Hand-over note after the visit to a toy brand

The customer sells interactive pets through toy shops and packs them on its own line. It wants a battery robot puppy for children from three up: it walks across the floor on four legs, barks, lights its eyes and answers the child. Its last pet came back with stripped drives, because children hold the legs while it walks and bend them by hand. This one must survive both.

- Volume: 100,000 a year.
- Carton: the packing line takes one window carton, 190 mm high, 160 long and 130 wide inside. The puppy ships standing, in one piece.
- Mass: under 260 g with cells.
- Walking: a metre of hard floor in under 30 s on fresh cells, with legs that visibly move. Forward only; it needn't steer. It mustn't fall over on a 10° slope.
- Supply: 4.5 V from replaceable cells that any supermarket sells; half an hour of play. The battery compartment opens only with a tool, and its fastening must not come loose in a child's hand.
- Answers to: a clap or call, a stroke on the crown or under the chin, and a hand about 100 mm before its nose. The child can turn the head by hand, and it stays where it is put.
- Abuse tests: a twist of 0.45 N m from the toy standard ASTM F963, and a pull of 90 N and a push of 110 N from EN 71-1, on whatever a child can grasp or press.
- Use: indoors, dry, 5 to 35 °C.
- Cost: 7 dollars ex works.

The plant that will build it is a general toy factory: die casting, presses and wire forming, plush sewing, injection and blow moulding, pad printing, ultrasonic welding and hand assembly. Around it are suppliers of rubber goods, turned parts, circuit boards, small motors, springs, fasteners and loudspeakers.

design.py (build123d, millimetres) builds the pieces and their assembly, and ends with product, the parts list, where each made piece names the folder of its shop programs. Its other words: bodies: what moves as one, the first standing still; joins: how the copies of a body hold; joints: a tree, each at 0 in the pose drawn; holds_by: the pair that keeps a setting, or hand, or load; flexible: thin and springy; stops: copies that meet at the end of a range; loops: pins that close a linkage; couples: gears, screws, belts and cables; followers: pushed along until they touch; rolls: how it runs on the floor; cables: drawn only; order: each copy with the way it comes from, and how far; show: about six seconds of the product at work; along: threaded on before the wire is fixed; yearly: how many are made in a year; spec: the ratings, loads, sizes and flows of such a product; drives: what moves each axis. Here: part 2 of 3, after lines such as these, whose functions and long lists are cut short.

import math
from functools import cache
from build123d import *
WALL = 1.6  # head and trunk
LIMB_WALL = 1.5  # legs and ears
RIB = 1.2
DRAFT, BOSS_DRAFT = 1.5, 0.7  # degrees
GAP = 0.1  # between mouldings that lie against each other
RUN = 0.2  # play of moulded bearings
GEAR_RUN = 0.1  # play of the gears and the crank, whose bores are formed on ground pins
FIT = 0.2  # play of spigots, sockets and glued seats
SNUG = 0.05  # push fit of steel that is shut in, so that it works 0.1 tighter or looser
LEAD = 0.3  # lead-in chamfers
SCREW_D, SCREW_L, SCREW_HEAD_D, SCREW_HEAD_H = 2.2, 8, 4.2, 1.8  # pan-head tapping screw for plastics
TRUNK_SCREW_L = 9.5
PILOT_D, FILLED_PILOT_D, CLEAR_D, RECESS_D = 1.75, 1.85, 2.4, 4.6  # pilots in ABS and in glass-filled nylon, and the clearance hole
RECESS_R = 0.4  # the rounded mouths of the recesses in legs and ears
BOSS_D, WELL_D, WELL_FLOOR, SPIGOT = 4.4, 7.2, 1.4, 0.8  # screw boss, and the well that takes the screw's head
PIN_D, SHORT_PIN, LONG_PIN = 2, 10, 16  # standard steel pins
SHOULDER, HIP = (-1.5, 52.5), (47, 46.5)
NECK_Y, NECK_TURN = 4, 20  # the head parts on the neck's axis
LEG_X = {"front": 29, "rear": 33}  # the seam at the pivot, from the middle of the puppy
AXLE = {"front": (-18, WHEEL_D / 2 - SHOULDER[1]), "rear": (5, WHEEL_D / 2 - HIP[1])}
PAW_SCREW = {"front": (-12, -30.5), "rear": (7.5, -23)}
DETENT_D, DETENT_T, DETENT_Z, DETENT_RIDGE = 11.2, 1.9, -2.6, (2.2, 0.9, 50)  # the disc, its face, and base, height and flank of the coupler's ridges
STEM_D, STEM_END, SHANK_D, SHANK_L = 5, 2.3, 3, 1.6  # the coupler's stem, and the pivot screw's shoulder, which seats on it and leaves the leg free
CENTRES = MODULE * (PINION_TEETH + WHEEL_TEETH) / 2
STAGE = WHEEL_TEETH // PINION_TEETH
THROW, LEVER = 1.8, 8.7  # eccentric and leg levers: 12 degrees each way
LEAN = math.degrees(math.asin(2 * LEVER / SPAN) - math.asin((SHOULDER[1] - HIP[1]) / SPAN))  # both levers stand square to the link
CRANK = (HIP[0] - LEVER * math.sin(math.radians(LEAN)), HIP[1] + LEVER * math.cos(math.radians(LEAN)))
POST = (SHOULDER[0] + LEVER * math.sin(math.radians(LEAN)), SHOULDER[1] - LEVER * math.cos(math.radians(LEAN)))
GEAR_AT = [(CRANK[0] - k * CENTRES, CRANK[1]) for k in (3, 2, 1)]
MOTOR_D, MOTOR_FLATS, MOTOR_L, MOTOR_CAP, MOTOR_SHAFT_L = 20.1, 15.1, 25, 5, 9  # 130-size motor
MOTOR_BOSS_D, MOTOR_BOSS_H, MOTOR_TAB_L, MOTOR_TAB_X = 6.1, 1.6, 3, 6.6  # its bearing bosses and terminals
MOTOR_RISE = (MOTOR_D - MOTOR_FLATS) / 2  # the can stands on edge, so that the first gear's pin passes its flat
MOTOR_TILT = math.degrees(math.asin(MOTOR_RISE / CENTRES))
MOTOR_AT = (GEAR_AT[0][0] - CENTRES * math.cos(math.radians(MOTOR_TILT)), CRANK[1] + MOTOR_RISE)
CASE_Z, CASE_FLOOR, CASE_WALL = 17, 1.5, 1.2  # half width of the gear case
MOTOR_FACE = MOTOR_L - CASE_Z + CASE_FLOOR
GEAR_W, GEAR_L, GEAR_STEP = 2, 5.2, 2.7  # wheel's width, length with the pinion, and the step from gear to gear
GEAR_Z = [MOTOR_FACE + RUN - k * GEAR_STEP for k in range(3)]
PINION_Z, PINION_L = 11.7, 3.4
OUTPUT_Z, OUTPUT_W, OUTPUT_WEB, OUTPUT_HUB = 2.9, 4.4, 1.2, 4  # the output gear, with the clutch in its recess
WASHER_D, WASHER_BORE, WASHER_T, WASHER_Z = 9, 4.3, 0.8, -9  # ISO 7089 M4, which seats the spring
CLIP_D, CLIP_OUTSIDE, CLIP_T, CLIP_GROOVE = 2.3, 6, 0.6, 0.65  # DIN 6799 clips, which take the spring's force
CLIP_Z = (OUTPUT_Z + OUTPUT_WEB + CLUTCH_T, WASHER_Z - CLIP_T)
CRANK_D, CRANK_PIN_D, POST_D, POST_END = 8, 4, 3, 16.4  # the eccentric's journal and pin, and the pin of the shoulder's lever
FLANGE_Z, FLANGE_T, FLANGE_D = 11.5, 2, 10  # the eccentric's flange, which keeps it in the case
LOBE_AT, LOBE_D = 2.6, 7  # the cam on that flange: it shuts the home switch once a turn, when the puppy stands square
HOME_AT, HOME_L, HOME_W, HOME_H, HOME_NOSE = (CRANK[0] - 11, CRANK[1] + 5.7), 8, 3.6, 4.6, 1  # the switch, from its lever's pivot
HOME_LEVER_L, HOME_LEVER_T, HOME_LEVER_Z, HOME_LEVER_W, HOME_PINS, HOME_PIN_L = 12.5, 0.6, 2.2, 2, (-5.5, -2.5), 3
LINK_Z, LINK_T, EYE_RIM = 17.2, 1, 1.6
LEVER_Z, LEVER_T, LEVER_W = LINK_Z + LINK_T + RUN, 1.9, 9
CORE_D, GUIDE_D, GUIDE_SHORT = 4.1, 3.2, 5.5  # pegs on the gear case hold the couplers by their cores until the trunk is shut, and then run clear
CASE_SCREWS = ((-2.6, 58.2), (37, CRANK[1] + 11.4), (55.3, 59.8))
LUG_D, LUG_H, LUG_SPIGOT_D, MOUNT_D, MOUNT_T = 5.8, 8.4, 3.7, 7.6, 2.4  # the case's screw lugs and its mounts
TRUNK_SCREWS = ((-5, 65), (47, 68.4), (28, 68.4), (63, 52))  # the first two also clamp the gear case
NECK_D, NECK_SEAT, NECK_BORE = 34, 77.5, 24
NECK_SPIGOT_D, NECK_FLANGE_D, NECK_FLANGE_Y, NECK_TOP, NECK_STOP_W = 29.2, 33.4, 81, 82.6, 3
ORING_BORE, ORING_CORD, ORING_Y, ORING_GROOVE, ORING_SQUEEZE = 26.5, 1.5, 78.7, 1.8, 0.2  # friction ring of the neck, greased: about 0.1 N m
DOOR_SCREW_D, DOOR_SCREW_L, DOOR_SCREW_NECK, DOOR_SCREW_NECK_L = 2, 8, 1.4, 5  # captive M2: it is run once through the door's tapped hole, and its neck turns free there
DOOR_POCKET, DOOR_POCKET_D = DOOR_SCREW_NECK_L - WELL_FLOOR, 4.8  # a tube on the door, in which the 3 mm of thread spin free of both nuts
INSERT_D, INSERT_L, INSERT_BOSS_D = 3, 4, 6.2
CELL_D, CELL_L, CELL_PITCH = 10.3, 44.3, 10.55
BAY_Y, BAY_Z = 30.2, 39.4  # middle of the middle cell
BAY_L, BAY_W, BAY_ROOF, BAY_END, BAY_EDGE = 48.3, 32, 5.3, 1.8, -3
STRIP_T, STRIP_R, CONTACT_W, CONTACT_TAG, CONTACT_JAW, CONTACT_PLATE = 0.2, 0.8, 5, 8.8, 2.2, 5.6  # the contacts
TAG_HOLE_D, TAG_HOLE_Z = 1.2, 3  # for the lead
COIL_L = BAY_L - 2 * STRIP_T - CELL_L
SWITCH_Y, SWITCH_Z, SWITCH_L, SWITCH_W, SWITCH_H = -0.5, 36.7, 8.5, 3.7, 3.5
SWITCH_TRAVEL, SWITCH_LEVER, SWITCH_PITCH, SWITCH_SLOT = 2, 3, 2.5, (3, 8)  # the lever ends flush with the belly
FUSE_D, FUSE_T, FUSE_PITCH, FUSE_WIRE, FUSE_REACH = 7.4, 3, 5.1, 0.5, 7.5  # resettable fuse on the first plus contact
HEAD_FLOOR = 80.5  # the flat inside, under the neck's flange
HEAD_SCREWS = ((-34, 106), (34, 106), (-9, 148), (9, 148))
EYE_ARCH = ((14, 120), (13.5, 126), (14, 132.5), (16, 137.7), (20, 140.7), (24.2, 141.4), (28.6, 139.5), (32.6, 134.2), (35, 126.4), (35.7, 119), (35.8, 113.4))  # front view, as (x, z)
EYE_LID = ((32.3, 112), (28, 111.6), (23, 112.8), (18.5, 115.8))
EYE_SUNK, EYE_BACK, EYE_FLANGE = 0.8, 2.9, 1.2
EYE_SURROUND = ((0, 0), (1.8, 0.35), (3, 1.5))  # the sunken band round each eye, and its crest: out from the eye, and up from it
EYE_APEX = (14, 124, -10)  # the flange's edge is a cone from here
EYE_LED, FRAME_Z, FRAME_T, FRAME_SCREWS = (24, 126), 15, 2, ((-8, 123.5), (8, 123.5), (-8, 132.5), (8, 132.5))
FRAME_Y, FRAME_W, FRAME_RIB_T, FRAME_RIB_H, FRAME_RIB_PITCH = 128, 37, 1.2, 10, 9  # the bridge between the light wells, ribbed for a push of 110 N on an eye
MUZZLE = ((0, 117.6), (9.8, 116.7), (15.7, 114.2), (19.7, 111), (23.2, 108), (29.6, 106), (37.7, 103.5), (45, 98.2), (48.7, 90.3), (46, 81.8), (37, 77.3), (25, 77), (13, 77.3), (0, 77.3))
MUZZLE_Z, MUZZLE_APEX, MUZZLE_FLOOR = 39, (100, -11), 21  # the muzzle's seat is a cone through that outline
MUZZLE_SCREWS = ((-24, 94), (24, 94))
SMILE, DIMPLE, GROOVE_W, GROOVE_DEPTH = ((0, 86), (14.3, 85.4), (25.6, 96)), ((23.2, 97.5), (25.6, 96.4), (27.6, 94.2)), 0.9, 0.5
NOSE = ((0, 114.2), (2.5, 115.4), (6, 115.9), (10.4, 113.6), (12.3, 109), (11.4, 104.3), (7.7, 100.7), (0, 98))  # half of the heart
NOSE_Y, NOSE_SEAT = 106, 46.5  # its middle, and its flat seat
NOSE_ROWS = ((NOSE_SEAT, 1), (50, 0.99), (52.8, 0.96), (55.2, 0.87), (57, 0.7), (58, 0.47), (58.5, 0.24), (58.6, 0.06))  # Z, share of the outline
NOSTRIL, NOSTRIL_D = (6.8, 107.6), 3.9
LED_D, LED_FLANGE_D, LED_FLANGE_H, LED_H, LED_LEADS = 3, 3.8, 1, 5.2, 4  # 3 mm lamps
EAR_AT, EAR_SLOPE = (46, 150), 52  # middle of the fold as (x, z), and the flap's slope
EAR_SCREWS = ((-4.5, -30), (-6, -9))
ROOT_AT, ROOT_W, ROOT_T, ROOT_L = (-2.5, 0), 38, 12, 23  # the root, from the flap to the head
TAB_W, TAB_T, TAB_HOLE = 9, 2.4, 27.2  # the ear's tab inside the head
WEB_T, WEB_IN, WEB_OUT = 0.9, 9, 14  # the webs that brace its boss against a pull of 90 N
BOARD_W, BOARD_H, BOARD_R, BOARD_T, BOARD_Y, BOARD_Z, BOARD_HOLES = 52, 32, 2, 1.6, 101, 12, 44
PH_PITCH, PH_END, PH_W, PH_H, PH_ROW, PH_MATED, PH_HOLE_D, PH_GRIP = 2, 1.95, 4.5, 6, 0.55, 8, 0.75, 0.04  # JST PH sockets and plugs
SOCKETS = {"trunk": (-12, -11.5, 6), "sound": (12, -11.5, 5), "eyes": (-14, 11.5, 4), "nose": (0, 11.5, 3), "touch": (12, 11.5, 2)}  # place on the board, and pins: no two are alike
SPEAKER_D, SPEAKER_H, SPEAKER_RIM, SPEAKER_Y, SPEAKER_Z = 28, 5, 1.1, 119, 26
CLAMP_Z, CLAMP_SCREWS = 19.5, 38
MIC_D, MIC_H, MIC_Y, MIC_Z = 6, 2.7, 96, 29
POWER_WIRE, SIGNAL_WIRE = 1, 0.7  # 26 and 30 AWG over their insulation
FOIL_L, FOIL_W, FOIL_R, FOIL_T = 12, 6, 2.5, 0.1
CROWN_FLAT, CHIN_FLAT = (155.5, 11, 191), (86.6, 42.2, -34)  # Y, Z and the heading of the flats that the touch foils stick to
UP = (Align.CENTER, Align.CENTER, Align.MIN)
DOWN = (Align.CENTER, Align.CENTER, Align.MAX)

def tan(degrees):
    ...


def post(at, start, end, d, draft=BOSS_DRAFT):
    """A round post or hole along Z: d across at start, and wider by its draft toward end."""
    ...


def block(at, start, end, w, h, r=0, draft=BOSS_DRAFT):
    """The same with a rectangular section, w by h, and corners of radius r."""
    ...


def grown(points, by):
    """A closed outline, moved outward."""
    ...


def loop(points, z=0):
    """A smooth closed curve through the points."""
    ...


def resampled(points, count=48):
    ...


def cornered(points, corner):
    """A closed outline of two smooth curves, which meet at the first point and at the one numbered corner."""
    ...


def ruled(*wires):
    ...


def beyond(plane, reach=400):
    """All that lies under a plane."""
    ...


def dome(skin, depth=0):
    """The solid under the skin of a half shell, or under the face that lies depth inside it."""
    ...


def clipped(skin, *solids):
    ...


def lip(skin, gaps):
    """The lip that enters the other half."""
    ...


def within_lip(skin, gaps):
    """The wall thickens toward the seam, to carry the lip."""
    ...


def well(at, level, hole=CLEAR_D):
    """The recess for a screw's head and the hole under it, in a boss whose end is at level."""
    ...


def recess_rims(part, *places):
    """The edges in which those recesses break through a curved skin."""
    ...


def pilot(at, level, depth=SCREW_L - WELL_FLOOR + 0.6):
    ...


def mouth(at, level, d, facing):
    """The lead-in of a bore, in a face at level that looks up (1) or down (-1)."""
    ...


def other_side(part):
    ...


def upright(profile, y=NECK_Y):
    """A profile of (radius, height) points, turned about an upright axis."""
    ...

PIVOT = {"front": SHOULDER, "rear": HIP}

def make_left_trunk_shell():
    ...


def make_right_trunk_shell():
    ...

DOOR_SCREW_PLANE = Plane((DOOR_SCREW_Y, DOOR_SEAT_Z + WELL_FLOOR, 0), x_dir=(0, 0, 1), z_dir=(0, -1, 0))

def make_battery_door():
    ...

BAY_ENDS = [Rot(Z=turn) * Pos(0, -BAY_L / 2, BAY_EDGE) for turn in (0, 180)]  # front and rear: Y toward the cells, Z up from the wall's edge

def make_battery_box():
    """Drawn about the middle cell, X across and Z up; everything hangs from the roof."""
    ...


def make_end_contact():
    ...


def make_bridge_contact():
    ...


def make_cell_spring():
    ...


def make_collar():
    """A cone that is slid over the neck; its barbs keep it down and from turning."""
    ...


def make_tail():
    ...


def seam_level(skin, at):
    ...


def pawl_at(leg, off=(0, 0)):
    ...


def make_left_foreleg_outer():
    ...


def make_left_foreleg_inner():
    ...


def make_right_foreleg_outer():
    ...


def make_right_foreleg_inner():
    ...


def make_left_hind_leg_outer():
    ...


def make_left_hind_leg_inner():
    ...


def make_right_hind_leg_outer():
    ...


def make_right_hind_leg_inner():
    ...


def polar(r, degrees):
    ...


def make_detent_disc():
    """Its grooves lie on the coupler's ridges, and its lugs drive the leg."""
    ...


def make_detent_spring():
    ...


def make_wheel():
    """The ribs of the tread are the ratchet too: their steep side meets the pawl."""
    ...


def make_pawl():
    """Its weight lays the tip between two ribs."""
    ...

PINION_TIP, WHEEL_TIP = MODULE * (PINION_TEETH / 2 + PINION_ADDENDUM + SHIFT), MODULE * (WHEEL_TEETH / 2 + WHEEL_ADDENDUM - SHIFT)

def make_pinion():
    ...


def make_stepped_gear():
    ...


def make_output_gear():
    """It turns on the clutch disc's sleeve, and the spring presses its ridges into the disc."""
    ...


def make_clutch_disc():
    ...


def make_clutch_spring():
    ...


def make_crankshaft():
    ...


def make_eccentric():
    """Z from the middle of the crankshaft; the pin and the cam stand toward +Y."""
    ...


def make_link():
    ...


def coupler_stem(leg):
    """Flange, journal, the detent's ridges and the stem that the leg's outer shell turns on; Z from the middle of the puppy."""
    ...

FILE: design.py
def coupler_holes(leg):
    end = LEG_X[leg] + STEM_END
    return [post((0, 0), end, LEVER_Z, FILLED_PILOT_D, 0), post((0, 0), LEVER_Z - 1, end + SHANK_L - SCREW_L - 0.5, CORE_D, -BOSS_DRAFT)]


def make_shoulder_coupler():
    root, tip = 2.4, POST_D / 2 + 0.4
    with BuildPart() as lever:
        with BuildSketch(Plane.XY.offset(LEVER_Z)):
            Polygon((-LEVER_W / 2, root), (LEVER_W / 2, root), (tip - 0.6, LEVER + tip), (0.6 - tip, LEVER + tip), align=None)
            fillet(vertices().group_by(Axis.Y)[-1], tip - 0.3)
        extrude(amount=LEVER_T)
        for s in (1, -1):  # the tip is bevelled to clear the chest
            add(beyond(Plane((0, LEVER, LEVER_Z + 1.55), z_dir=(-0.28 * s, -0.42, -1))), mode=Mode.SUBTRACT)
    with BuildPart() as coupler:
        add(coupler_stem("front"))
        add(lever.part)
        add(post((0, LEVER), POST_END, LEVER_Z, POST_D, 0))  # carries the link
        chamfer(coupler.edges().group_by(Axis.Z)[0], LEAD)
        add(coupler_holes("front"), mode=Mode.SUBTRACT)
    return coupler.part


def make_hip_coupler():
    reach = LEVER + THROW + RUN
    with BuildPart() as coupler:
        add(coupler_stem("rear"))
        with BuildSketch(Plane.XY.offset(LEVER_Z)):
            SlotCenterPoint((0, reach / 2), (0, reach), LEVER_W)
        extrude(amount=LEVER_T)
        with BuildSketch(Plane.XY.offset(LEVER_Z)):  # the eccentric's pin runs here
            SlotCenterPoint((0, LEVER), (0, reach), CRANK_PIN_D + RUN)
        extrude(amount=2 * LEVER_T, mode=Mode.SUBTRACT)
        add(coupler_holes("rear"), mode=Mode.SUBTRACT)
    return coupler.part


def on_motor(x, y):
    """A place on the motor's end in side view: x along its flats, y away from the gears."""
    place = Pos(*MOTOR_AT) * Rot(Z=90 - MOTOR_TILT) * Pos(x, y)
    return place.position.X, place.position.Y


def case_outline(more, z):
    """Round the motor's can and the gears."""
    can, half = MOTOR_D / 2 + 0.05 + more, MOTOR_FLATS / 2 + 0.05 + more
    (x1, y), corner = CRANK, math.sqrt(can ** 2 - half ** 2)
    foot, nape = (MOTOR_AT[0], y - half), (MOTOR_AT[0] + math.sqrt(can ** 2 - (half - MOTOR_RISE) ** 2), y + half)
    return Pos(Z=z) * Wire([Edge.make_line(foot, (x1, y - half)), Edge.make_three_point_arc((x1, y - half), (x1 + half, y), (x1, y + half)),
                            Edge.make_line((x1, y + half), nape), Edge.make_three_point_arc(nape, on_motor(can, 0), on_motor(corner, half)),
                            Edge.make_line(on_motor(corner, half), on_motor(-corner, half)), Edge.make_three_point_arc(on_motor(-corner, half), on_motor(-can, 0), foot)])


def case_half(lug_height, mounts=()):
    floor, lean, boss = CASE_Z - CASE_FLOOR, CASE_Z * tan(BOSS_DRAFT), FLANGE_Z + FLANGE_T + GAP
    belly = Plane((0, CRANK[1] - MOTOR_FLATS / 2 - CASE_WALL - lean, 0), z_dir=(0, 1, -tan(BOSS_DRAFT)))
    with BuildPart() as pegs:
        for leg, at in PIVOT.items():
            add(post(at, LEG_X[leg] - GUIDE_SHORT, 0, GUIDE_D))
            chamfer(pegs.edges().group_by(Axis.Z)[-1], LEAD)
        add(beyond(belly), mode=Mode.SUBTRACT)  # the hip's peg has a flat, over the battery box
    with BuildPart() as case:
        add(ruled(case_outline(CASE_WALL + lean, 0), case_outline(CASE_WALL, CASE_Z - CASE_WALL), case_outline(0, CASE_Z)))  # bevelled to clear the back
        add(pegs.part)
        for at, d, height, reach in [(at, LUG_D, lug_height, 3) for at in CASE_SCREWS] + [(at, MOUNT_D, MOUNT_T, 7) for at in mounts]:
            with BuildSketch():
                toward = (Vector(*MOTOR_AT if at[0] < MOTOR_AT[0] else (min(at[0], CRANK[0]), CRANK[1])) - Vector(*at)).normalized()
                SlotCenterPoint(Vector(*at) + toward * reach / 2, at, d)
            extrude(amount=height, taper=DRAFT)
        add(ruled(case_outline(lean, 0), case_outline(0, floor)), mode=Mode.SUBTRACT)
        add(post(CRANK, boss, floor, CRANK_D + 2.6))
        add([post(CRANK, 0, CASE_Z, CRANK_D + GEAR_RUN, 0), mouth(CRANK, boss, CRANK_D + GEAR_RUN, -1)], mode=Mode.SUBTRACT)
    return case.part


def clear_of_wheel(at, start, end):
    return post(at, start, end, 2 * WHEEL_TIP + 0.4, DRAFT)


def make_left_gear_case():
    floor, ends = CASE_Z - CASE_FLOOR, [z + GEAR_L + RUN for z in GEAR_Z]
    with BuildPart() as case:
        add(case_half(LUG_H))
        for k, (at, end) in enumerate(zip(GEAR_AT, ends)):
            boss = post(at, end, floor, BOSS_D, DRAFT)
            add(boss.cut(clear_of_wheel(GEAR_AT[k - 1], floor, 0)) if k else boss)
        add([post(on_motor(s * 6, 3), MOTOR_FACE + FIT, floor, 2.4) for s in (-1, 1)])  # these keep the motor in its cradle
        add([post(at, -SPIGOT, 0, LUG_SPIGOT_D - LEAD, 10) for at in CASE_SCREWS])  # these locate the other half
        add(post(MOTOR_AT, floor, CASE_Z, PIN_D + 1, 0), mode=Mode.SUBTRACT)
        add([cut for at, end in zip(GEAR_AT, ends) for cut in (post(at, LONG_PIN + GAP, 0, PIN_D + SNUG, 0), mouth(at, end, PIN_D + SNUG, -1))], mode=Mode.SUBTRACT)
        add([pilot(at, -SPIGOT, LUG_H - 0.4) for at in CASE_SCREWS], mode=Mode.SUBTRACT)
    return case.part


def make_right_gear_case():
    floor, ends = CASE_Z - CASE_FLOOR, [RUN - z for z in GEAR_Z]
    across = Pos(*MOTOR_AT) * Rot(Z=90 - MOTOR_TILT)
    with BuildPart() as cradle:  # backs the motor, and holds the first pin in a groove
        add(post(GEAR_AT[0], ends[0], floor, BOSS_D - 0.4))
        add(across * block((0, 0), floor, ends[0], MOTOR_D, MOTOR_FLATS + GAP), mode=Mode.SUBTRACT)
        add([post(GEAR_AT[0], GAP, ends[0], PIN_D + SNUG), across * block((0, PIN_D / 2 - CENTRES), GAP, ends[0], 0.7 * PIN_D, PIN_D)], mode=Mode.SUBTRACT)
    with BuildPart() as case:
        add(case_half(MOUNT_T, TRUNK_SCREWS[:2]))
        add(cradle.part)
        add(post(GEAR_AT[1], ends[1], floor, BOSS_D))
        add(post(GEAR_AT[2], ends[2], floor, BOSS_D).cut(clear_of_wheel(CRANK, 1 - OUTPUT_Z, -10)))
        add([post(at, -10, GAP, PIN_D + SNUG, 0) for at in GEAR_AT[1:]], mode=Mode.SUBTRACT)
        add([mouth(at, end, PIN_D + SNUG, -1) for at, end in zip(GEAR_AT, ends)], mode=Mode.SUBTRACT)
        add([post(at, RIB, CASE_Z, PIN_D + 0.2) for at in GEAR_AT[1:]], mode=Mode.SUBTRACT)  # cored out
        add(post(MOTOR_AT, floor, CASE_Z, MOTOR_BOSS_D + GAP, 0), mode=Mode.SUBTRACT)
        add([across * block((s * MOTOR_TAB_X, 0), floor, CASE_Z, 1.8, 3.2, 0.5) for s in (-1, 1)], mode=Mode.SUBTRACT)
        add([post((HOME_AT[0] + x, HOME_AT[1]), floor, CASE_Z, 1, 0) for x in HOME_PINS], mode=Mode.SUBTRACT)  # the home switch's pins locate it
        add([post(at, 0, MOUNT_T, CLEAR_D, 0) for at in (*CASE_SCREWS, *TRUNK_SCREWS[:2])], mode=Mode.SUBTRACT)
        add([post(at, SPIGOT + GAP, 0, LUG_SPIGOT_D + GAP, 0) for at in CASE_SCREWS], mode=Mode.SUBTRACT)
        add([post(at, MOUNT_T - SPIGOT - GAP, MOUNT_T, BOSS_D + GAP, 10) for at in TRUNK_SCREWS[:2]], mode=Mode.SUBTRACT)
    return other_side(case.part)


# ================================================================ ears: X along the fold, Y rearward, Z out of the flap

@cache
def ear_top():
    with BuildPart() as shell:
        add(dome("ear top"))
        add(dome("ear top", LIMB_WALL), mode=Mode.SUBTRACT)
        add(clipped("ear top", *(post(at, 0, 15, WELL_D) for at in EAR_SCREWS)))
        add([cut for at in EAR_SCREWS for cut in (*well(at, SPIGOT), post(at, SPIGOT, -1, BOSS_D + FIT))], mode=Mode.SUBTRACT)
        fillet(recess_rims(shell, *EAR_SCREWS), RECESS_R)
    return shell.part


def ear_root(more=0, start=ROOT_L, end=1):
    """The root, which passes through the head's wall."""
    more += (ROOT_L - start) * tan(1) - ROOT_L * tan(1)
    return block(ROOT_AT, start, end, ROOT_W + 2 * more, ROOT_T + 2 * more, 5 + more, 1)


TAB_PLANE = Plane((ROOT_AT[0], 0, TAB_HOLE), x_dir=(1, 0, 0), z_dir=(0, 1, 0))


@cache
def ear_bottom():
    with BuildPart() as shell:
        add(dome("ear bottom"))
        add(ear_root())
        add(dome("ear bottom", LIMB_WALL), mode=Mode.SUBTRACT)
        add(ear_root(-LIMB_WALL - 0.2, ROOT_L - LIMB_WALL, -1), mode=Mode.SUBTRACT)
        add(clipped("ear bottom", *(post(at, -SPIGOT, 15, BOSS_D) for at in EAR_SCREWS)))
        add([pilot(at, -SPIGOT, 8) for at in EAR_SCREWS], mode=Mode.SUBTRACT)
        add(block((ROOT_AT[0], TAB_T / 2), TAB_HOLE + 3.5, ROOT_L, TAB_W, TAB_T - 0.05))
        add(TAB_PLANE * post((0, 0), -1, TAB_T + 1, CLEAR_D, 0), mode=Mode.SUBTRACT)
    return shell.part


def make_left_ear_top():
    return ear_top()


def make_left_ear_bottom():
    return other_side(ear_bottom())


def make_right_ear_top():
    return other_side(ear_top())


def make_right_ear_bottom():
    return ear_bottom()


# ================================================================ head

FACE = Plane((0, NECK_Y, 0), x_dir=(1, 0, 0), z_dir=(0, -1, 0)).location
SKULL = FACE * Rot(Y=180)
EARS = [Plane((s * EAR_AT[0], NECK_Y, EAR_AT[1]), x_dir=(s * math.cos(math.radians(EAR_SLOPE)), 0, -math.sin(math.radians(EAR_SLOPE))),
              z_dir=(math.sin(math.radians(EAR_SLOPE)), 0, s * math.cos(math.radians(EAR_SLOPE)))).location for s in (1, -1)]
EAR_TABS = [(s * (p := (EARS[0] * Pos(ROOT_AT[0], 0, -TAB_HOLE)).position).X, p.Z) for s in (1, -1)]


def ear_windows(frame):
    root = ear_root(1.5 * GAP, ROOT_L + 1, 5)
    return [frame.inverse() * EARS[0] * other_side(root), frame.inverse() * EARS[1] * root]


def foil_plane(row):
    """Z points into the head."""
    y, z, heading = row
    return Plane((0, y, z), x_dir=(1, 0, 0), z_dir=(0, *polar(1, heading)))


def head_room(skin):
    return dome(skin, WALL).cut(beyond(Plane((0, HEAD_FLOOR, 0), z_dir=(0, 1, -tan(1)))))


def neck_seat():
    """The ring under the head that stands on the neck."""
    return upright([(0, NECK_SEAT - 0.45), (NECK_D / 2, NECK_SEAT + 0.1), (NECK_D / 2, HEAD_FLOOR + 1), (0, HEAD_FLOOR + 1)], 0).cut(beyond(Plane.XY))


def neck_hole():
    return Solid.make_cylinder((NECK_SPIGOT_D + RUN) / 2, 12, Plane((0, 71, 0), x_dir=(0, 0, -1), z_dir=(0, 1, 0)))


def muzzle_seat(more=0, floor=MUZZLE_FLOOR, top=65):
    outline, (y, apex) = resampled([*MUZZLE, *((-x, y) for x, y in MUZZLE[-2:0:-1])], 60), MUZZLE_APEX
    share = lambda z: (z - apex) / (MUZZLE_Z - apex)
    return ruled(*(loop(grown([(u * share(z), y + (v - y) * share(z)) for u, v in outline], more), z) for z in (floor, top)))


def eye_outline(more, z):
    return cornered([(*p, z) for p in grown([*EYE_ARCH, *EYE_LID], more)], len(EYE_ARCH) - 1)


def eye_prism(more, start, end, draft=0):
    return ruled(eye_outline(more, start), eye_outline(more + abs(end - start) * tan(draft), end))


def on_face(points, depth):
    """Where points of the front view lie on the face, or depth under it, and the way out there."""
    return [max(dome("face", depth).find_intersection_points(Axis((*p, 1), (0, 0, 1))), key=lambda hit: hit[0].Z) for p in points]


def eye_window():
    """Straight through the wall, in a sunken surround."""
    hits, levels = on_face([*EYE_ARCH, *EYE_LID], EYE_SUNK), [[] for _ in EYE_SURROUND]
    for i, (point, normal) in enumerate(hits):
        a, b = (point - hits[i - 1][0]).normalized(), (hits[(i + 1) % len(hits)][0] - point).normalized()
        away = normal.cross(a + b).normalized() / (a + b).normalized().dot(a)
        for level, (out, up) in zip(levels, EYE_SURROUND):
            level.append(tuple(point + away * out + normal * up))
    levels = [(x, y, 12) for x, y, _ in levels[0]], *levels, [(x, y, 60) for x, y, _ in levels[-1]]
    return ruled(*(cornered(points, len(EYE_ARCH) - 1) for points in levels))


def both_sides(solid):
    return [solid, solid.mirror(Plane.YZ)]


BOARD_SCREWS = [(s * BOARD_HOLES / 2, BOARD_Y) for s in (-1, 1)]


def head_lip_gaps(more=0):
    """The lip is left out at the neck and the crown."""
    return [block((x, y), -5, 62, w + 2 * more, h + 2 * more, draft=-BOSS_DRAFT) for x, y, w, h in ((0, 76, 62, 24), (0, 158, 20, 16))]


def make_head_front():
    behind = MUZZLE_FLOOR - WALL
    with BuildPart() as room:
        add(head_room("face"))
        add(within_lip("face", head_lip_gaps()), mode=Mode.INTERSECT)
        add([muzzle_seat(WALL + RUN, behind), beyond(foil_plane(CROWN_FLAT))], mode=Mode.SUBTRACT)
        add([*(post(at, 0, 45, BOSS_D - 0.4) for at in HEAD_SCREWS), *(post(at, FRAME_Z + FRAME_T, 45, BOSS_D - 0.2) for at in FRAME_SCREWS),
             *(post(at, BOARD_Z, behind + 0.5, BOSS_D) for at in BOARD_SCREWS),
             *(block((s * 9, BOARD_Y), BOARD_Z, behind + 0.5, RIB + 0.2, 18) for s in (-1, 1))], mode=Mode.SUBTRACT)  # bosses, and ribs behind the board's sockets
    with BuildPart() as shell:
        add(dome("face"))
        add(neck_seat())
        add(room.part, mode=Mode.SUBTRACT)
        add(lip("face", head_lip_gaps(0.3)))
        add(muzzle_seat(), mode=Mode.SUBTRACT)
        add(both_sides(eye_window()), mode=Mode.SUBTRACT)
        add([*ear_windows(FACE), neck_hole()], mode=Mode.SUBTRACT)
        add([*(pilot(at, 0, 11) for at in HEAD_SCREWS), *(pilot(at, FRAME_Z + FRAME_T, 11) for at in FRAME_SCREWS), *(pilot(at, BOARD_Z) for at in BOARD_SCREWS)], mode=Mode.SUBTRACT)
        add([*(post(at, behind - 1, MUZZLE_FLOOR + 1, CLEAR_D, 0) for at in MUZZLE_SCREWS), block((0, BOARD_Y), behind - 1, MUZZLE_FLOOR + 1, 12, 8, 2)], mode=Mode.SUBTRACT)
    return shell.part


CLAMP_AT = [(s * CLAMP_SCREWS / 2, SPEAKER_Y) for s in (-1, 1)]
GRILLE = [(0, SPEAKER_Y)] + [(x, SPEAKER_Y + y) for r, n in ((4.8, 6), (9.6, 12)) for x, y in (polar(r, 360 * k / n) for k in range(n))]


def make_head_back():
    speaker, mic = (0, SPEAKER_Y), (0, MIC_Y)
    with BuildPart() as fittings:
        add(post(speaker, SPEAKER_Z - 1.5, 35, SPEAKER_D + 2.4))
        add([post(speaker, SPEAKER_Z, 20, SPEAKER_D + RUN), post(speaker, 36, 20, SPEAKER_D - 3.6)], mode=Mode.SUBTRACT)
        add(post(mic, MIC_Z - MIC_H + 0.5, 35, MIC_D + 2.2))
        add(post(mic, MIC_Z, 20, MIC_D + FIT), mode=Mode.SUBTRACT)
        add([post(at, 0, 35, WELL_D) for at in HEAD_SCREWS])
        add([post(at, CLAMP_Z, 35, BOSS_D) for at in CLAMP_AT])
        add([post(at, TAB_T, 35, BOSS_D - 0.2) for at in EAR_TABS])
        for at, s in zip(EAR_TABS, (1, -1)):  # the outer web passes behind the ear's root
            along = Pos(*at) * Rot(Z=-s * EAR_SLOPE)
            add([along * block((0, -WEB_IN / 2), TAB_T + LEAD, 35, WEB_T, WEB_IN, draft=0.5), along * block((0, WEB_OUT / 2), ROOT_T / 2 + 0.8, 35, WEB_T, WEB_OUT, draft=0.5)])
        add(block((0, HEAD_FLOOR + 0.7), NECK_SPIGOT_D / 2 + 0.3, 35, NECK_STOP_W, 2.4))  # ends the neck's turn
    with BuildPart() as shell:
        add(dome("skull"))
        add(neck_seat())
        add(head_room("skull"), mode=Mode.SUBTRACT)
        add(clipped("skull", *fittings.solids()))
        add([*ear_windows(SKULL), neck_hole()], mode=Mode.SUBTRACT)
        add([cut for at in HEAD_SCREWS for cut in well(at, 0)], mode=Mode.SUBTRACT)
        add([*(pilot(at, CLAMP_Z, 6.9) for at in CLAMP_AT), *(pilot(at, TAB_T, 11) for at in EAR_TABS)], mode=Mode.SUBTRACT)
        add([*(post(at, SPEAKER_Z, 40, 2.8, 0) for at in GRILLE), post(mic, MIC_Z - 1, 40, 1.5, 0)], mode=Mode.SUBTRACT)  # sound holes
    return shell.part


def heart(z, share=1, more=0):
    """The nose's outline, with its cleft above and its point below."""
    outline = [(x * share, NOSE_Y + (y - NOSE_Y) * share) for x, y in (*NOSE, *((-x, y) for x, y in NOSE[-2:0:-1]))]
    return cornered([(*p, z) for p in grown(outline, more)], len(NOSE) - 1)


NOSTRILS = [(s * NOSTRIL[0], NOSTRIL[1]) for s in (1, -1)]
NOSE_SCREW = (0, NOSE_Y - 1)


def smile():
    with BuildPart() as strokes:
        with BuildSketch(Plane.XY.offset(35)):
            for points in (SMILE, DIMPLE):
                SlotArc(Edge.make_three_point_arc(*points), GROOVE_W)
            mirror(about=Plane.YZ)
            with Locations(SMILE[0]):
                Rectangle(GROOVE_W - 0.1, NOSE[-1][1] - SMILE[0][1] + 1, align=(Align.CENTER, Align.MIN))
        extrude(amount=25)
        add(dome("face", GROOVE_DEPTH), mode=Mode.SUBTRACT)
    return strokes.part


def make_muzzle():
    with BuildPart() as muzzle:
        add(dome("face"))
        add(dome("face", WALL).cut(beyond(foil_plane(CHIN_FLAT))), mode=Mode.SUBTRACT)
        add(muzzle_seat(-GAP), mode=Mode.INTERSECT)
        add(clipped("face", ruled(heart(NOSE_SEAT - WALL, more=1.4), heart(60, more=1.7)), *(post(at, MUZZLE_FLOOR, 50, BOSS_D - 0.2) for at in MUZZLE_SCREWS)))
        add(ruled(heart(NOSE_SEAT, more=GAP), heart(60, more=GAP + 0.13)), mode=Mode.SUBTRACT)
        add(smile(), mode=Mode.SUBTRACT)
        add([pilot(at, MUZZLE_FLOOR, 11) for at in MUZZLE_SCREWS], mode=Mode.SUBTRACT)
        add(post(NOSE_SCREW, 40, 50, CLEAR_D, 0), mode=Mode.SUBTRACT)
        add([block(at, 44, 47, LED_D + 0.4, 1.6, 0.5) for at in NOSTRILS], mode=Mode.SUBTRACT)  # for the lamps' leads
    return muzzle.part


def nose_body(depth=0):
    if not depth:
        return Solid.make_loft([heart(z, share) for z, share in NOSE_ROWS])
    tip, size = NOSE_ROWS[-1][0], 1 - depth / 8.5
    return Solid.make_loft([heart(NOSE_SEAT - 1 + (z - NOSE_SEAT) * (tip - depth - NOSE_SEAT + 1) / (tip - NOSE_SEAT), share * size) for z, share in NOSE_ROWS])


def make_nose():
    with BuildPart() as posts:
        add([post(NOSE_SCREW, NOSE_SEAT, 60, BOSS_D), *(post(at, NOSE_SEAT + LED_FLANGE_H, 60, NOSTRIL_D + 1.8) for at in NOSTRILS)])
        add(nose_body(0.7), mode=Mode.INTERSECT)
    with BuildPart() as nose:
        add(nose_body())
        add(nose_body(1.4), mode=Mode.SUBTRACT)
        add(posts.part)
        add(pilot(NOSE_SCREW, NOSE_SEAT, 10.2), mode=Mode.SUBTRACT)
        add([post(at, NOSE_SEAT, NOSE_SEAT + 4, LED_D + FIT, 0) for at in NOSTRILS], mode=Mode.SUBTRACT)
        add([post(at, NOSE_SEAT + 4, 62, NOSTRIL_D - 0.1) for at in NOSTRILS], mode=Mode.SUBTRACT)
    return nose.part


@cache
def make_left_eye():
    """It fills the window from behind; its flange lies inside the wall."""
    apex = Vector(*EYE_APEX)
    rays = [point - apex for point, _ in on_face([(x - EYE_FLANGE / 2, y) for x, y in grown([*EYE_ARCH, *EYE_LID], EYE_FLANGE)], WALL + GAP)]
    with BuildPart() as flange:
        add(ruled(*(cornered([tuple(apex + ray * (z - apex.Z) / ray.Z) for ray in rays], len(EYE_ARCH) - 1) for z in (10, 45))))
        add(dome("face", WALL + GAP), mode=Mode.INTERSECT)
        add(muzzle_seat(WALL + 2 * RUN), mode=Mode.SUBTRACT)
        add(dome("face", EYE_BACK), mode=Mode.SUBTRACT)
    with BuildPart() as eye:
        add(eye_prism(-GAP, 10, 50))
        add(dome("face", EYE_SUNK), mode=Mode.INTERSECT)
        add(dome("face", WALL + 2 * RUN), mode=Mode.SUBTRACT)
        add(flange.part)
    return eye.part


def make_right_eye():
    return make_left_eye().mirror(Plane.YZ)


def make_eye_frame():
    """Two light wells on one plate: they carry the lamps, and keep the eyes in their windows."""
    front, outline, corner = FRAME_Z + FRAME_T, [*EYE_ARCH, *EYE_LID], len(EYE_ARCH) - 1
    outer, inner = grown(outline, -0.3), grown(outline, -1.7)
    tops = [min(a.Z, b.Z) for (a, _), (b, _) in zip(on_face(outer, EYE_BACK + GAP), on_face(inner, EYE_BACK + GAP))]
    lands = [cornered([(*p, z) for p, z in zip(points, tops)], corner) for points in (inner, grown(outline, 1))]
    with BuildPart() as frame:
        add(both_sides(ruled(eye_outline(-0.1, FRAME_Z), eye_outline(-0.5, 40))))
        add(block((0, FRAME_Y), front, FRAME_Z, FRAME_W, 2 * FRAME_RIB_PITCH + FRAME_RIB_T + 0.8, draft=0))
        add([block((0, FRAME_Y + k * FRAME_RIB_PITCH), front + FRAME_RIB_H, front, FRAME_W - 1, FRAME_RIB_T) for k in (-1, 0, 1)])
        add(both_sides(ruled(eye_outline(-2.1, front), *lands, eye_outline(1, 45))), mode=Mode.SUBTRACT)
        add(both_sides(post(EYE_LED, FRAME_Z, front, LED_D + FIT, 0)), mode=Mode.SUBTRACT)
        add([post(at, FRAME_Z, front, CLEAR_D, 0) for at in FRAME_SCREWS], mode=Mode.SUBTRACT)
    return frame.part


def make_speaker_clamp():
    """A ring behind the speaker's rim; a bead of soft glue seals the rim and keeps it from buzzing."""
    with BuildPart() as clamp:
        with BuildSketch():
            SlotCenterToCenter(CLAMP_SCREWS, 6.4)
        extrude(amount=-WALL)
        add(post((0, 0), SPEAKER_Z - SPEAKER_RIM - CLAMP_Z, -WALL, SPEAKER_D - 0.4))
        add(post((0, 0), -WALL, SPEAKER_Z - CLAMP_Z, SPEAKER_D - 3.6), mode=Mode.SUBTRACT)
        with GridLocations(CLAMP_SCREWS, 0, 2, 1):
            Hole(CLEAR_D / 2)
    return clamp.part


def make_touch_foil():
    with BuildPart() as foil:
        with BuildSketch():
            RectangleRounded(FOIL_L, FOIL_W, FOIL_R)
        extrude(amount=FOIL_T)
    return foil.part


def pin_place(socket, k):
    x, y, pins = SOCKETS[socket]
    return x + (k - (pins - 1) / 2) * PH_PITCH, y


def make_board():
    with BuildPart() as board:
        with BuildSketch():
            RectangleRounded(BOARD_W, BOARD_H, BOARD_R)
        extrude(amount=BOARD_T)
        with GridLocations(BOARD_HOLES, 0, 2, 1):
            Hole(CLEAR_D / 2)
        with Locations([pin_place(name, k) for name, (_, _, pins) in SOCKETS.items() for k in range(pins)]):
            Hole(PH_HOLE_D / 2)
    return board.part

# ================================================================ bought parts

def make_screw(length, shoulder=False):
    with BuildPart() as screw:
        with BuildSketch(Plane.XZ):
            r, head = SCREW_D / 2, SCREW_HEAD_D / 2
            Polygon((0, -length), (0.2, -length), (r, 0.8 * SCREW_D - length), (r, 0), (head, 0), (head, 1.05), (1.4, SCREW_HEAD_H), (0, SCREW_HEAD_H), align=None)
        revolve(axis=Axis.Z)
        if shoulder:
            Cylinder(SHANK_D / 2, SHANK_L, align=DOWN)
        with Locations((0, 0, SCREW_HEAD_H)):
            for turn in (0, 90):
                Box(2.2, 0.5, 2, rotation=(0, 0, turn), mode=Mode.SUBTRACT)
    return screw.part


def make_door_screw():
    with BuildPart() as screw:
        with BuildSketch(Plane.XZ):
            r, neck = DOOR_SCREW_D / 2, DOOR_SCREW_NECK / 2
            Polygon((0, -DOOR_SCREW_L), (r - 0.25, -DOOR_SCREW_L), (r, 0.25 - DOOR_SCREW_L), (r, -DOOR_SCREW_NECK_L), (neck, -DOOR_SCREW_NECK_L), (neck, 0),
                    (2 * r, 0), (2 * r, 0.7), (1.2, 1.6), (0, 1.6), align=None)
        revolve(axis=Axis.Z)
        with Locations((0, 0, 1.6)):
            for turn in (0, 90):
                Box(2, 0.5, 1.8, rotation=(0, 0, turn), mode=Mode.SUBTRACT)
    return screw.part


def make_insert():
    with BuildPart() as insert:
        Cylinder(INSERT_D / 2, INSERT_L, align=DOWN)
        Hole(DOOR_SCREW_D / 2)
    return insert.part


def make_washer():
    with BuildPart() as washer:
        Cylinder(WASHER_D / 2, WASHER_T, align=UP)
        Hole(WASHER_BORE / 2)
    return washer.part


def make_clip():
    with BuildPart() as clip:
        with BuildSketch():
            Circle(CLIP_OUTSIDE / 2)
            Circle(CLIP_D / 2, mode=Mode.SUBTRACT)
            Rectangle(CLIP_OUTSIDE, 0.9 * CLIP_D, align=(Align.MIN, Align.CENTER), mode=Mode.SUBTRACT)
        extrude(amount=CLIP_T)
    return clip.part


def make_pin(length):
    with BuildPart() as pin:
        Cylinder(PIN_D / 2, length, align=UP)
        chamfer(pin.edges().filter_by(GeomType.CIRCLE), 0.2)
    return pin.part


def make_motor():
    with BuildPart() as motor:
        for less, top, length in ((0, 0, MOTOR_L - MOTOR_CAP), (1, MOTOR_CAP - MOTOR_L, MOTOR_CAP)):
            with BuildSketch(Plane.XY.offset(top)):
                Circle((MOTOR_D - less) / 2)
                Rectangle(MOTOR_D, MOTOR_FLATS - less, mode=Mode.INTERSECT)
            extrude(amount=-length)
        fillet(motor.faces().sort_by(Axis.Z)[-1].edges(), 0.9)
        Cylinder(MOTOR_BOSS_D / 2, MOTOR_BOSS_H, align=UP)
        Cylinder(PIN_D / 2 + 0.02, 2 * MOTOR_BOSS_H + 2, mode=Mode.SUBTRACT)
        with Locations((0, 0, -MOTOR_L)):
            Cylinder(MOTOR_BOSS_D / 2, MOTOR_TAB_L / 2, align=DOWN)
            with GridLocations(2 * MOTOR_TAB_X, 0, 2, 1):
                Box(0.4, 2, MOTOR_TAB_L, align=DOWN)  # terminals
    return motor.part


def make_motor_shaft():
    with BuildPart() as shaft:
        with Locations((0, 0, -MOTOR_BOSS_H - 0.9)):
            Cylinder(PIN_D / 2, MOTOR_SHAFT_L + MOTOR_BOSS_H + 0.9, align=UP)
        chamfer(shaft.edges().group_by(Axis.Z)[-1], 0.2)
    return shaft.part


def make_cell():
    with BuildPart() as cell:
        Cylinder(CELL_D / 2, CELL_L - 1.2, align=UP)
        fillet(cell.edges().filter_by(GeomType.CIRCLE), 0.5)
        Cylinder(1.85, CELL_L, align=UP)
    return cell.part


def make_switch():
    with BuildPart() as switch:
        Box(SWITCH_L, SWITCH_W, SWITCH_H, align=UP)
        with Locations((0, 0, SWITCH_H)):
            Box(2.2 + SWITCH_TRAVEL, 1.7, 2, mode=Mode.SUBTRACT)
        with GridLocations(SWITCH_PITCH, 0, 3, 1):
            Box(0.6, 0.4, 3.2, align=DOWN)
    return switch.part


def make_switch_lever():
    with BuildPart() as lever:
        with Locations((-SWITCH_TRAVEL / 2, 0, SWITCH_H - 0.95)):
            Box(2, 1.5, SWITCH_LEVER + 0.95, align=UP)
    return lever.part


def make_home_switch():
    """About its lever's pivot, standing on Z = 0."""
    with BuildPart() as switch:
        with Locations((HOME_NOSE - HOME_L / 2, 0)):
            Box(HOME_L, HOME_W, HOME_H, align=UP)
        with Locations((0, 0, HOME_LEVER_Z - GAP)):
            Box(2 * HOME_NOSE + GAP, 2 * HOME_NOSE + GAP, HOME_LEVER_W + 2 * GAP, align=UP, mode=Mode.SUBTRACT)
        Cylinder(0.4, HOME_H, align=UP)
        with Locations([(x, 0) for x in HOME_PINS]):
            Cylinder(0.4, HOME_PIN_L, align=DOWN)
    return switch.part


def make_home_lever():
    with BuildPart() as lever:
        with BuildSketch(Plane.XY.offset(HOME_LEVER_Z)):
            Circle(HOME_NOSE - GAP)
            Rectangle(HOME_LEVER_L, HOME_LEVER_T, align=(Align.MIN, Align.CENTER))
            Circle(0.45, mode=Mode.SUBTRACT)
        extrude(amount=HOME_LEVER_W)
    return lever.part


def make_fuse():
    """About the end of its longer lead, which points along +X."""
    with BuildPart() as fuse:
        with Locations((-FUSE_REACH, FUSE_PITCH / 2)):
            Cylinder(FUSE_D / 2, FUSE_T)
        fillet(fuse.edges().filter_by(GeomType.CIRCLE), 1)
        for y, length in ((0, FUSE_REACH), (FUSE_PITCH, FUSE_REACH - 2)):
            with BuildSketch(Plane.YZ.offset(-FUSE_REACH)):
                with Locations((y, 0)):
                    Circle(FUSE_WIRE / 2)
            extrude(amount=length)
    return fuse.part


def make_speaker():
    with BuildPart() as speaker:
        with BuildSketch(Plane.XZ):
            r = SPEAKER_D / 2
            Polygon((0, -SPEAKER_H), (6.75, -SPEAKER_H), (6.75, -3.1), (11.4, -3.1), (11.7, -SPEAKER_RIM), (r, -SPEAKER_RIM), (r, 0), (r - 2, 0), (r - 2, -0.4), (4.9, -1.8), (2.4, -0.9), (0, -0.6), align=None)
        revolve(axis=Axis.Z)
        with Locations((0, -8.9, -3.1)):
            Box(5, 3.6, 0.8, align=DOWN)  # solder pads
    return speaker.part


def make_microphone():
    with BuildPart() as microphone:
        Cylinder(MIC_D / 2, MIC_H, align=UP)
        fillet(microphone.edges().group_by(Axis.Z)[-1], 0.25)
        with GridLocations(2.54, 0, 2, 1):
            Cylinder(0.2, 2, align=DOWN)
    return microphone.part


def make_led():
    with BuildPart() as led:
        Cylinder(LED_D / 2, LED_H, align=UP)
        fillet(led.edges().group_by(Axis.Z)[-1], LED_D / 2 - 0.1)
        Cylinder(LED_FLANGE_D / 2, LED_FLANGE_H, align=UP)
        with GridLocations(2.54, 0, 2, 1):
            Box(0.5, 0.5, LED_LEADS, align=DOWN)
    return led.part


def make_neck_ring():
    with BuildPart() as ring:
        Torus((ORING_BORE + ORING_CORD) / 2, ORING_CORD / 2)
    return ring.part


def make_socket(pins):
    length = (pins - 1) * PH_PITCH + 2 * PH_END
    with BuildPart() as socket:
        with Locations((0, -PH_ROW)):
            Box(length, PH_W, PH_H, align=UP)
        with Locations((0, -PH_ROW, 1.5)):
            Box(length - 1, PH_W - 1, PH_H, align=UP, mode=Mode.SUBTRACT)
        with Locations((0, PH_W / 2 - PH_ROW, 2.5)):
            Box(length - 4, 1.2, PH_H, align=UP, mode=Mode.SUBTRACT)  # keyway
        with GridLocations(PH_PITCH, 0, pins, 1):
            Box(0.5, 0.5, 3.4, align=DOWN)
    return socket.part


def make_plug(pins):
    length = (pins - 1) * PH_PITCH + 2 * PH_END
    with BuildPart() as plug:
        with Locations((0, -PH_ROW, 1.5)):
            Box(length - 1 + PH_GRIP, PH_W - 1 + PH_GRIP, PH_MATED - 1.5, align=UP)
        with Locations((0, -PH_ROW, PH_MATED)):
            Box(length, PH_W, 1, align=DOWN)
        with Locations((0, PH_W / 2 - PH_ROW - 0.5, 3)):
            Box(length - 4.2, 1, PH_MATED - 3, align=UP)  # key
    return plug.part


# ================================================================ places

SIDE, FLIP = Plane.YZ.location, Rot(Y=180)
LEGS = {"left foreleg": ("front", 1), "right foreleg": ("front", -1), "left hind leg": ("rear", 1), "right hind leg": ("rear", -1)}
BOARD = FACE * Pos(0, BOARD_Y, BOARD_Z) * FLIP
BAY_FRONT, BAY_REAR = (Pos(0, BAY_Y, BAY_Z) * end for end in BAY_ENDS)
SWITCH = Pos(0, SWITCH_Y, SWITCH_Z) * Rot(X=180)
CRANK_PIN, LOBE = (tuple(Vector(*CRANK) + Vector(*polar(r, 90 + LEAN)))[:2] for r in (THROW, LOBE_AT))
HOME_LIFT = math.degrees(math.atan2(LOBE[1] - HOME_AT[1], LOBE[0] - HOME_AT[0]) + math.asin((LOBE_D + HOME_LEVER_T) / 2 / math.dist(LOBE, HOME_AT)))
FUSE_AT = (BAY_Y - BAY_L / 2 - BAY_END, BAY_Z + BAY_EDGE + TAG_HOLE_Z - (TAG_HOLE_D - FUSE_WIRE) / 2)  # its lead lies in the tag's hole


def side(at, across=0, turn=0, facing=1):
    """A place in side view, whose Z points to the left (1) or to the right (-1)."""
    return SIDE * Pos(*at, across) * Rot(Z=turn) * (FLIP if facing < 0 else Pos())


def on_leg(leg, s, at=(0, 0), out=0, facing=1):
    """A place on a leg, so far outside its seam at the pivot."""
    return side((PIVOT[leg][0] + at[0], PIVOT[leg][1] + at[1]), s * (LEG_X[leg] + out), 0, facing)


def in_paw(leg, s, at):
    return on_leg(leg, s, at, seam_level(f"{leg} outer", AXLE[leg]))


def link_place(s):
    return side(POST, s * LINK_Z, math.degrees(math.atan2(CRANK_PIN[1] - POST[1], CRANK_PIN[0] - POST[0]))) * Rot(X=90 - s * 90)


def on_board(socket):
    return BOARD * Pos(*SOCKETS[socket][:2], BOARD_T)


if __name__ == "__main__":
    screw, gear, wheel, pawl, cell, led = make_screw(SCREW_L), make_stepped_gear(), make_wheel(), make_pawl(), make_cell(), make_led()
    eccentric, link, shoulder_coupler, hip_coupler = make_eccentric(), make_link(), make_shoulder_coupler(), make_hip_coupler()
    short_pin, long_pin, end_contact, bridge_contact, foil = make_pin(SHORT_PIN), make_pin(LONG_PIN), make_end_contact(), make_bridge_contact(), make_touch_foil()
    trunk_screw, clip, cell_spring = make_screw(TRUNK_SCREW_L), make_clip(), make_cell_spring()
    pivot_screw, detent_disc, detent_spring = make_screw(SCREW_L, shoulder=True), make_detent_disc(), make_detent_spring()
    assembly = Compound(children=[
        SIDE * make_right_trunk_shell(),  # Right trunk shell-1
        SIDE * make_left_trunk_shell(),  # Left trunk shell-1
        *[side(at, -MOUNT_T - WELL_FLOOR, facing=-1) * trunk_screw for at in TRUNK_SCREWS],  # Trunk screw
        SIDE * make_tail(),  # Tail-1
        Pos(0, NECK_Y) * make_collar(),  # Collar-1
        Pos(0, NECK_Y, ORING_Y) * make_neck_ring(),  # Neck ring-1
        Pos(0, BAY_Y, BAY_Z) * make_battery_box(),  # Battery box-1
        *[end * Pos(X=-CELL_PITCH) * end_contact for end in (BAY_FRONT, BAY_REAR)],  # End contact
        *[end * Pos(X=CELL_PITCH / 2) * bridge_contact for end in (BAY_FRONT, BAY_REAR)],  # Bridge contact
        *[Pos(k * CELL_PITCH, BAY_Y, BAY_Z) * Rot(X=90 if k else -90) * Pos(Z=(COIL_L - CELL_L) / 2) * cell for k in (-1, 0, 1)],  # Cell
        *[(BAY_REAR if k else BAY_FRONT) * Pos(-k * CELL_PITCH, STRIP_T, -BAY_EDGE) * Rot(X=-90) * cell_spring for k in (-1, 0, 1)],  # Cell spring
        side(FUSE_AT, -CELL_PITCH) * make_fuse(),  # Fuse-1
        SWITCH * make_switch(),  # Switch-1
        SWITCH * make_switch_lever(),  # Switch lever-1
        SIDE * make_battery_door(),  # Battery door-1
        SIDE * DOOR_SCREW_PLANE.location * Pos(Z=-DOOR_POCKET) * make_insert(),  # Door insert-1
        SIDE * DOOR_SCREW_PLANE.location * Pos(Z=WELL_FLOOR) * make_door_screw(),  # Door screw-1
        SIDE * make_right_gear_case(),  # Right gear case-1
        SIDE * make_left_gear_case(),  # Left gear case-1
        *[side(at, -MOUNT_T, facing=-1) * screw for at in CASE_SCREWS],  # Case screw
        side(MOTOR_AT, MOTOR_FACE, 90 - MOTOR_TILT) * make_motor(),  # Motor-1
        side(MOTOR_AT, MOTOR_FACE) * make_motor_shaft(),  # Motor shaft-1
        side(MOTOR_AT, PINION_Z, LEAN * STAGE ** 4 - (STAGE + 1) * MOTOR_TILT) * make_pinion(),  # Pinion-1
        *[side(GEAR_AT[k], GEAR_Z[k], LEAN * (-STAGE) ** (3 - k)) * gear for k in range(3)],  # Stepped gear
        *[side(at) * long_pin for at in GEAR_AT],  # Gear pin
        side(CRANK, OUTPUT_Z, LEAN) * make_output_gear(),  # Output gear-1
        side(CRANK, OUTPUT_Z + OUTPUT_WEB, LEAN) * make_clutch_disc(),  # Clutch disc-1
        side(CRANK, WASHER_Z + WASHER_T) * make_clutch_spring(),  # Clutch spring-1
        side(CRANK, WASHER_Z) * make_washer(),  # Clutch washer-1
        *[side(CRANK, z) * clip for z in CLIP_Z],  # Clip
        side(CRANK, 0, LEAN) * make_crankshaft(),  # Crankshaft-1
        *[side(CRANK, 0, LEAN, s) * eccentric for s in (1, -1)],  # Eccentric
        side(HOME_AT, CASE_FLOOR - CASE_Z) * make_home_switch(),  # Home switch-1
        side(HOME_AT, CASE_FLOOR - CASE_Z, HOME_LIFT) * make_home_lever(),  # Home lever-1
        *[link_place(s) * link for s in (1, -1)],  # Link
        *[side(SHOULDER, 0, LEAN + 180, s) * shoulder_coupler for s in (1, -1)],  # Shoulder coupler
        *[side(HIP, 0, LEAN, s) * hip_coupler for s in (1, -1)],  # Hip coupler
        on_leg("front", 1) * make_left_foreleg_outer(),  # Left foreleg outer-1
        on_leg("front", 1) * make_left_foreleg_inner(),  # Left foreleg inner-1
        on_leg("front", -1) * make_right_foreleg_outer(),  # Right foreleg outer-1
        on_leg("front", -1) * make_right_foreleg_inner(),  # Right foreleg inner-1
        on_leg("rear", 1) * make_left_hind_leg_outer(),  # Left hind leg outer-1
        on_leg("rear", 1) * make_left_hind_leg_inner(),  # Left hind leg inner-1
        on_leg("rear", -1) * make_right_hind_leg_outer(),  # Right hind leg outer-1
        on_leg("rear", -1) * make_right_hind_leg_inner(),  # Right hind leg inner-1
        *[in_paw(leg, s, AXLE[leg]) * wheel for leg, s in LEGS.values()],  # Wheel
        *[in_paw(leg, s, AXLE[leg]) * Pos(Z=-SHORT_PIN / 2) * short_pin for leg, s in LEGS.values()],  # Axle
        *[in_paw(leg, s, pawl_at(leg)) * pawl for leg, s in LEGS.values()],  # Pawl
        *[on_leg(leg, s, PAW_SCREW[leg], seam_level(f"{leg} outer", PAW_SCREW[leg]) - SPIGOT - WELL_FLOOR, -s) * screw for leg, s in LEGS.values()],  # Paw screw
        *[side(PIVOT[leg], s * (LEG_X[leg] + DETENT_Z), LEAN, s) * detent_disc for leg, s in LEGS.values()],  # Detent disc
        *[on_leg(leg, s, (0, 0), DETENT_Z + DETENT_T, s) * detent_spring for leg, s in LEGS.values()],  # Detent spring
        *[on_leg(leg, s, (0, 0), STEM_END + SHANK_L, s) * pivot_screw for leg, s in LEGS.values()],  # Pivot screw
        FACE * make_head_front(),  # Head front-1
        SKULL * make_head_back(),  # Head back-1
        *[SKULL * Pos(*at, WELL_FLOOR) * screw for at in HEAD_SCREWS],  # Head screw
        FACE * make_muzzle(),  # Muzzle-1
        *[FACE * Pos(*at, MUZZLE_FLOOR - WALL) * FLIP * screw for at in MUZZLE_SCREWS],  # Muzzle screw
        FACE * make_nose(),  # Nose-1
        FACE * Pos(*NOSE_SCREW, NOSE_SEAT - WALL) * FLIP * screw,  # Nose screw-1
        FACE * Pos(*NOSTRILS[0], NOSE_SEAT) * led,  # Infrared emitter-1
        FACE * Pos(*NOSTRILS[1], NOSE_SEAT) * led,  # Infrared receiver-1
        FACE * make_left_eye(),  # Left eye-1
        FACE * make_right_eye(),  # Right eye-1
        FACE * make_eye_frame(),  # Eye frame-1
        *[FACE * Pos(*at, FRAME_Z) * FLIP * screw for at in FRAME_SCREWS],  # Frame screw
        *[FACE * Pos(s * EYE_LED[0], EYE_LED[1], FRAME_Z - LED_FLANGE_H) * led for s in (1, -1)],  # Eye lamp
        *[FACE * foil_plane(flat).location * foil for flat in (CROWN_FLAT, CHIN_FLAT)],  # Touch foil
        BOARD * make_board(),  # Board-1
        *[FACE * Pos(*at, BOARD_Z - BOARD_T) * FLIP * screw for at in BOARD_SCREWS],  # Board screw
        on_board("trunk") * make_socket(SOCKETS["trunk"][2]),  # Six-pin socket-1
        on_board("sound") * make_socket(SOCKETS["sound"][2]),  # Five-pin socket-1
        on_board("eyes") * make_socket(SOCKETS["eyes"][2]),  # Four-pin socket-1
        on_board("nose") * make_socket(SOCKETS["nose"][2]),  # Three-pin socket-1
        on_board("touch") * make_socket(SOCKETS["touch"][2]),  # Two-pin socket-1
        on_board("trunk") * make_plug(SOCKETS["trunk"][2]),  # Six-pin plug-1
        on_board("sound") * make_plug(SOCKETS["sound"][2]),  # Five-pin plug-1
        on_board("eyes") * make_plug(SOCKETS["eyes"][2]),  # Four-pin plug-1
        on_board("nose") * make_plug(SOCKETS["nose"][2]),  # Three-pin plug-1
        on_board("touch") * make_plug(SOCKETS["touch"][2]),  # Two-pin plug-1
        SKULL * Pos(0, SPEAKER_Y, SPEAKER_Z) * make_speaker(),  # Speaker-1
        SKULL * Pos(0, SPEAKER_Y, CLAMP_Z) * make_speaker_clamp(),  # Speaker clamp-1
        *[SKULL * Pos(*at, CLAMP_Z - WALL) * FLIP * screw for at in CLAMP_AT],  # Clamp screw
        SKULL * Pos(0, MIC_Y, MIC_Z - MIC_H) * make_microphone(),  # Microphone-1
        EARS[0] * make_left_ear_top(),  # Left ear top-1
        EARS[0] * make_left_ear_bottom(),  # Left ear bottom-1
        EARS[1] * make_right_ear_top(),  # Right ear top-1
        EARS[1] * make_right_ear_bottom(),  # Right ear bottom-1
        *[ear * Pos(*at) * up * Pos(Z=SPIGOT + WELL_FLOOR) * screw for ear, up in zip(EARS, (Pos(), FLIP)) for at in EAR_SCREWS],  # Ear screw
        *[FACE * Pos(*at) * screw for at in EAR_TABS],  # Ear root screw
    ])


# ================================================================ product

def point(place, *at):
    return [round(v, 2) for v in (place * Pos(*at)).position]


def copies(name, count):
    return [f"{name}-{k + 1}" for k in range(count)]


def moulded(material, finish, *names):
    return {name: {"folder": name.lower().replace(" ", "_"), "material": material, "finish": finish} for name in names}


def lead(d, colour, in_trunk, in_head=()):
    """A wire through points in the trunk, then in the head."""
    stops = [("trunk", Vector(p)) for p in in_trunk] + [("head", Vector(p)) for p in in_head]
    ways = [(b - a).normalized() for (_, a), (_, b) in zip(stops, stops[1:])]
    return {"d": d, "finish": f"{colour} plastic", "through": [[body, [round(v, 2) for v in p], [round(v, 2) for v in (ways[max(i - 1, 0)] + ways[min(i, len(ways) - 1)]).normalized()]]
                                                               for i, (body, p) in enumerate(stops)]}


def into_plug(socket, k):
    """The last turn of a wire, from above into its plug."""
    x, y = pin_place(socket, k)
    return [point(BOARD, x, y + dy, BOARD_T + PH_MATED + dz) for dy, dz in ((4, 6), (1, 4), (0, 1), (0, 0))]


def up_the_neck(k):
    x = -pin_place("trunk", k)[0]
    across = 0.65 * x - 5
    return [(across, NECK_Y + 8, NECK_TOP - 5), (across, NECK_Y + 8, NECK_TOP + 3)], [(0.7 * x - 2, NECK_Y + 9, 95), (0.9 * x - 1, NECK_Y + 6.5, 98), *into_plug("trunk", k)[1:]]


def from_muzzle(start, x, socket, k):
    """Through the window behind the muzzle, and over the board's top edge."""
    top, end = BOARD_Y + BOARD_H / 2, -pin_place(socket, k)[0]
    way = [*start, (x, BOARD_Y, MUZZLE_FLOOR + 3), (x, BOARD_Y + 1.5, MUZZLE_FLOOR - 3), (x, BOARD_Y + 7, BOARD_Z + 3.4), (1.3 * x, top - 2, BOARD_Z + 2.6), (1.6 * x, top + 2, BOARD_Z - 1), (end, top + 2, 1)]
    return [point(FACE, *p) for p in way] + into_plug(socket, k)


def trunk_lead(d, colour, way, k):
    neck_way, head_way = up_the_neck(k)
    return lead(d, colour, [*way, *neck_way], head_way)


def round_the_case(way, k):
    """From a terminal along the gear case's right face, round its front, and over the motor. The lower a wire lies, the wider it swings."""
    face, rise = -CASE_Z - 0.7, way[-1][1]
    wider = MOTOR_AT[1] + MOTOR_TAB_X - rise
    return [*((face, *at) for at in way), (face + 0.2, 1.8, rise), (-15, 1 - wider / 2, rise + 0.3), (wider - 14.5, 0.4, 66.5), (wider - 11.5, 2 * k - 3, 71.5)]


TAG_Y, TAG_Z, PIN_Z = BAY_L / 2 + BAY_END + STRIP_T + POWER_WIRE / 2, BAY_Z + BAY_EDGE + TAG_HOLE_Z, SWITCH_Z + 3.2
LEFT, RIGHT, FRONT, REAR, ABOVE, BELOW = [1, 0, 0], [-1, 0, 0], [0, -1, 0], [0, 1, 0], [0, 0, 1], [0, 0, -1]
YELLOW, ORANGE = "#fcc630 plastic", "#e8792c plastic"
LEG_SHELLS = [f"{name.capitalize()} {half}" for name in LEGS for half in ("outer", "inner")]
COUPLERS = copies("Shoulder coupler", 2) + copies("Hip coupler", 2)
SCREWS = ("Case", "Paw", "Head", "Muzzle", "Nose", "Frame", "Board", "Clamp", "Ear", "Ear root")
CONNECTORS = {f"{name}-pin": pins for name, (_, _, pins) in zip(("Six", "Five", "Four", "Three", "Two"), SOCKETS.values())}
BOARD_SOCKETS, PLUGS = ([f"{name} {part}-1" for name in CONNECTORS] for part in ("socket", "plug"))
MOTOR, SLIDE_SWITCH = "small brushed DC motor 130, 6 V, 12500 rpm, knurled shaft", "slide switch SPDT, 8.5 x 3.7, 2 mm travel, lever 3, 0.5 A"
HOME_SWITCH = "detector switch, normally open, 8 x 3.6 x 4.6, sprung side lever, 0.1 A"
CONTACTS, MINUS_PLATES = copies("End contact", 2) + copies("Bridge contact", 2), ("Bridge contact-2", "Bridge contact-1", "End contact-2")
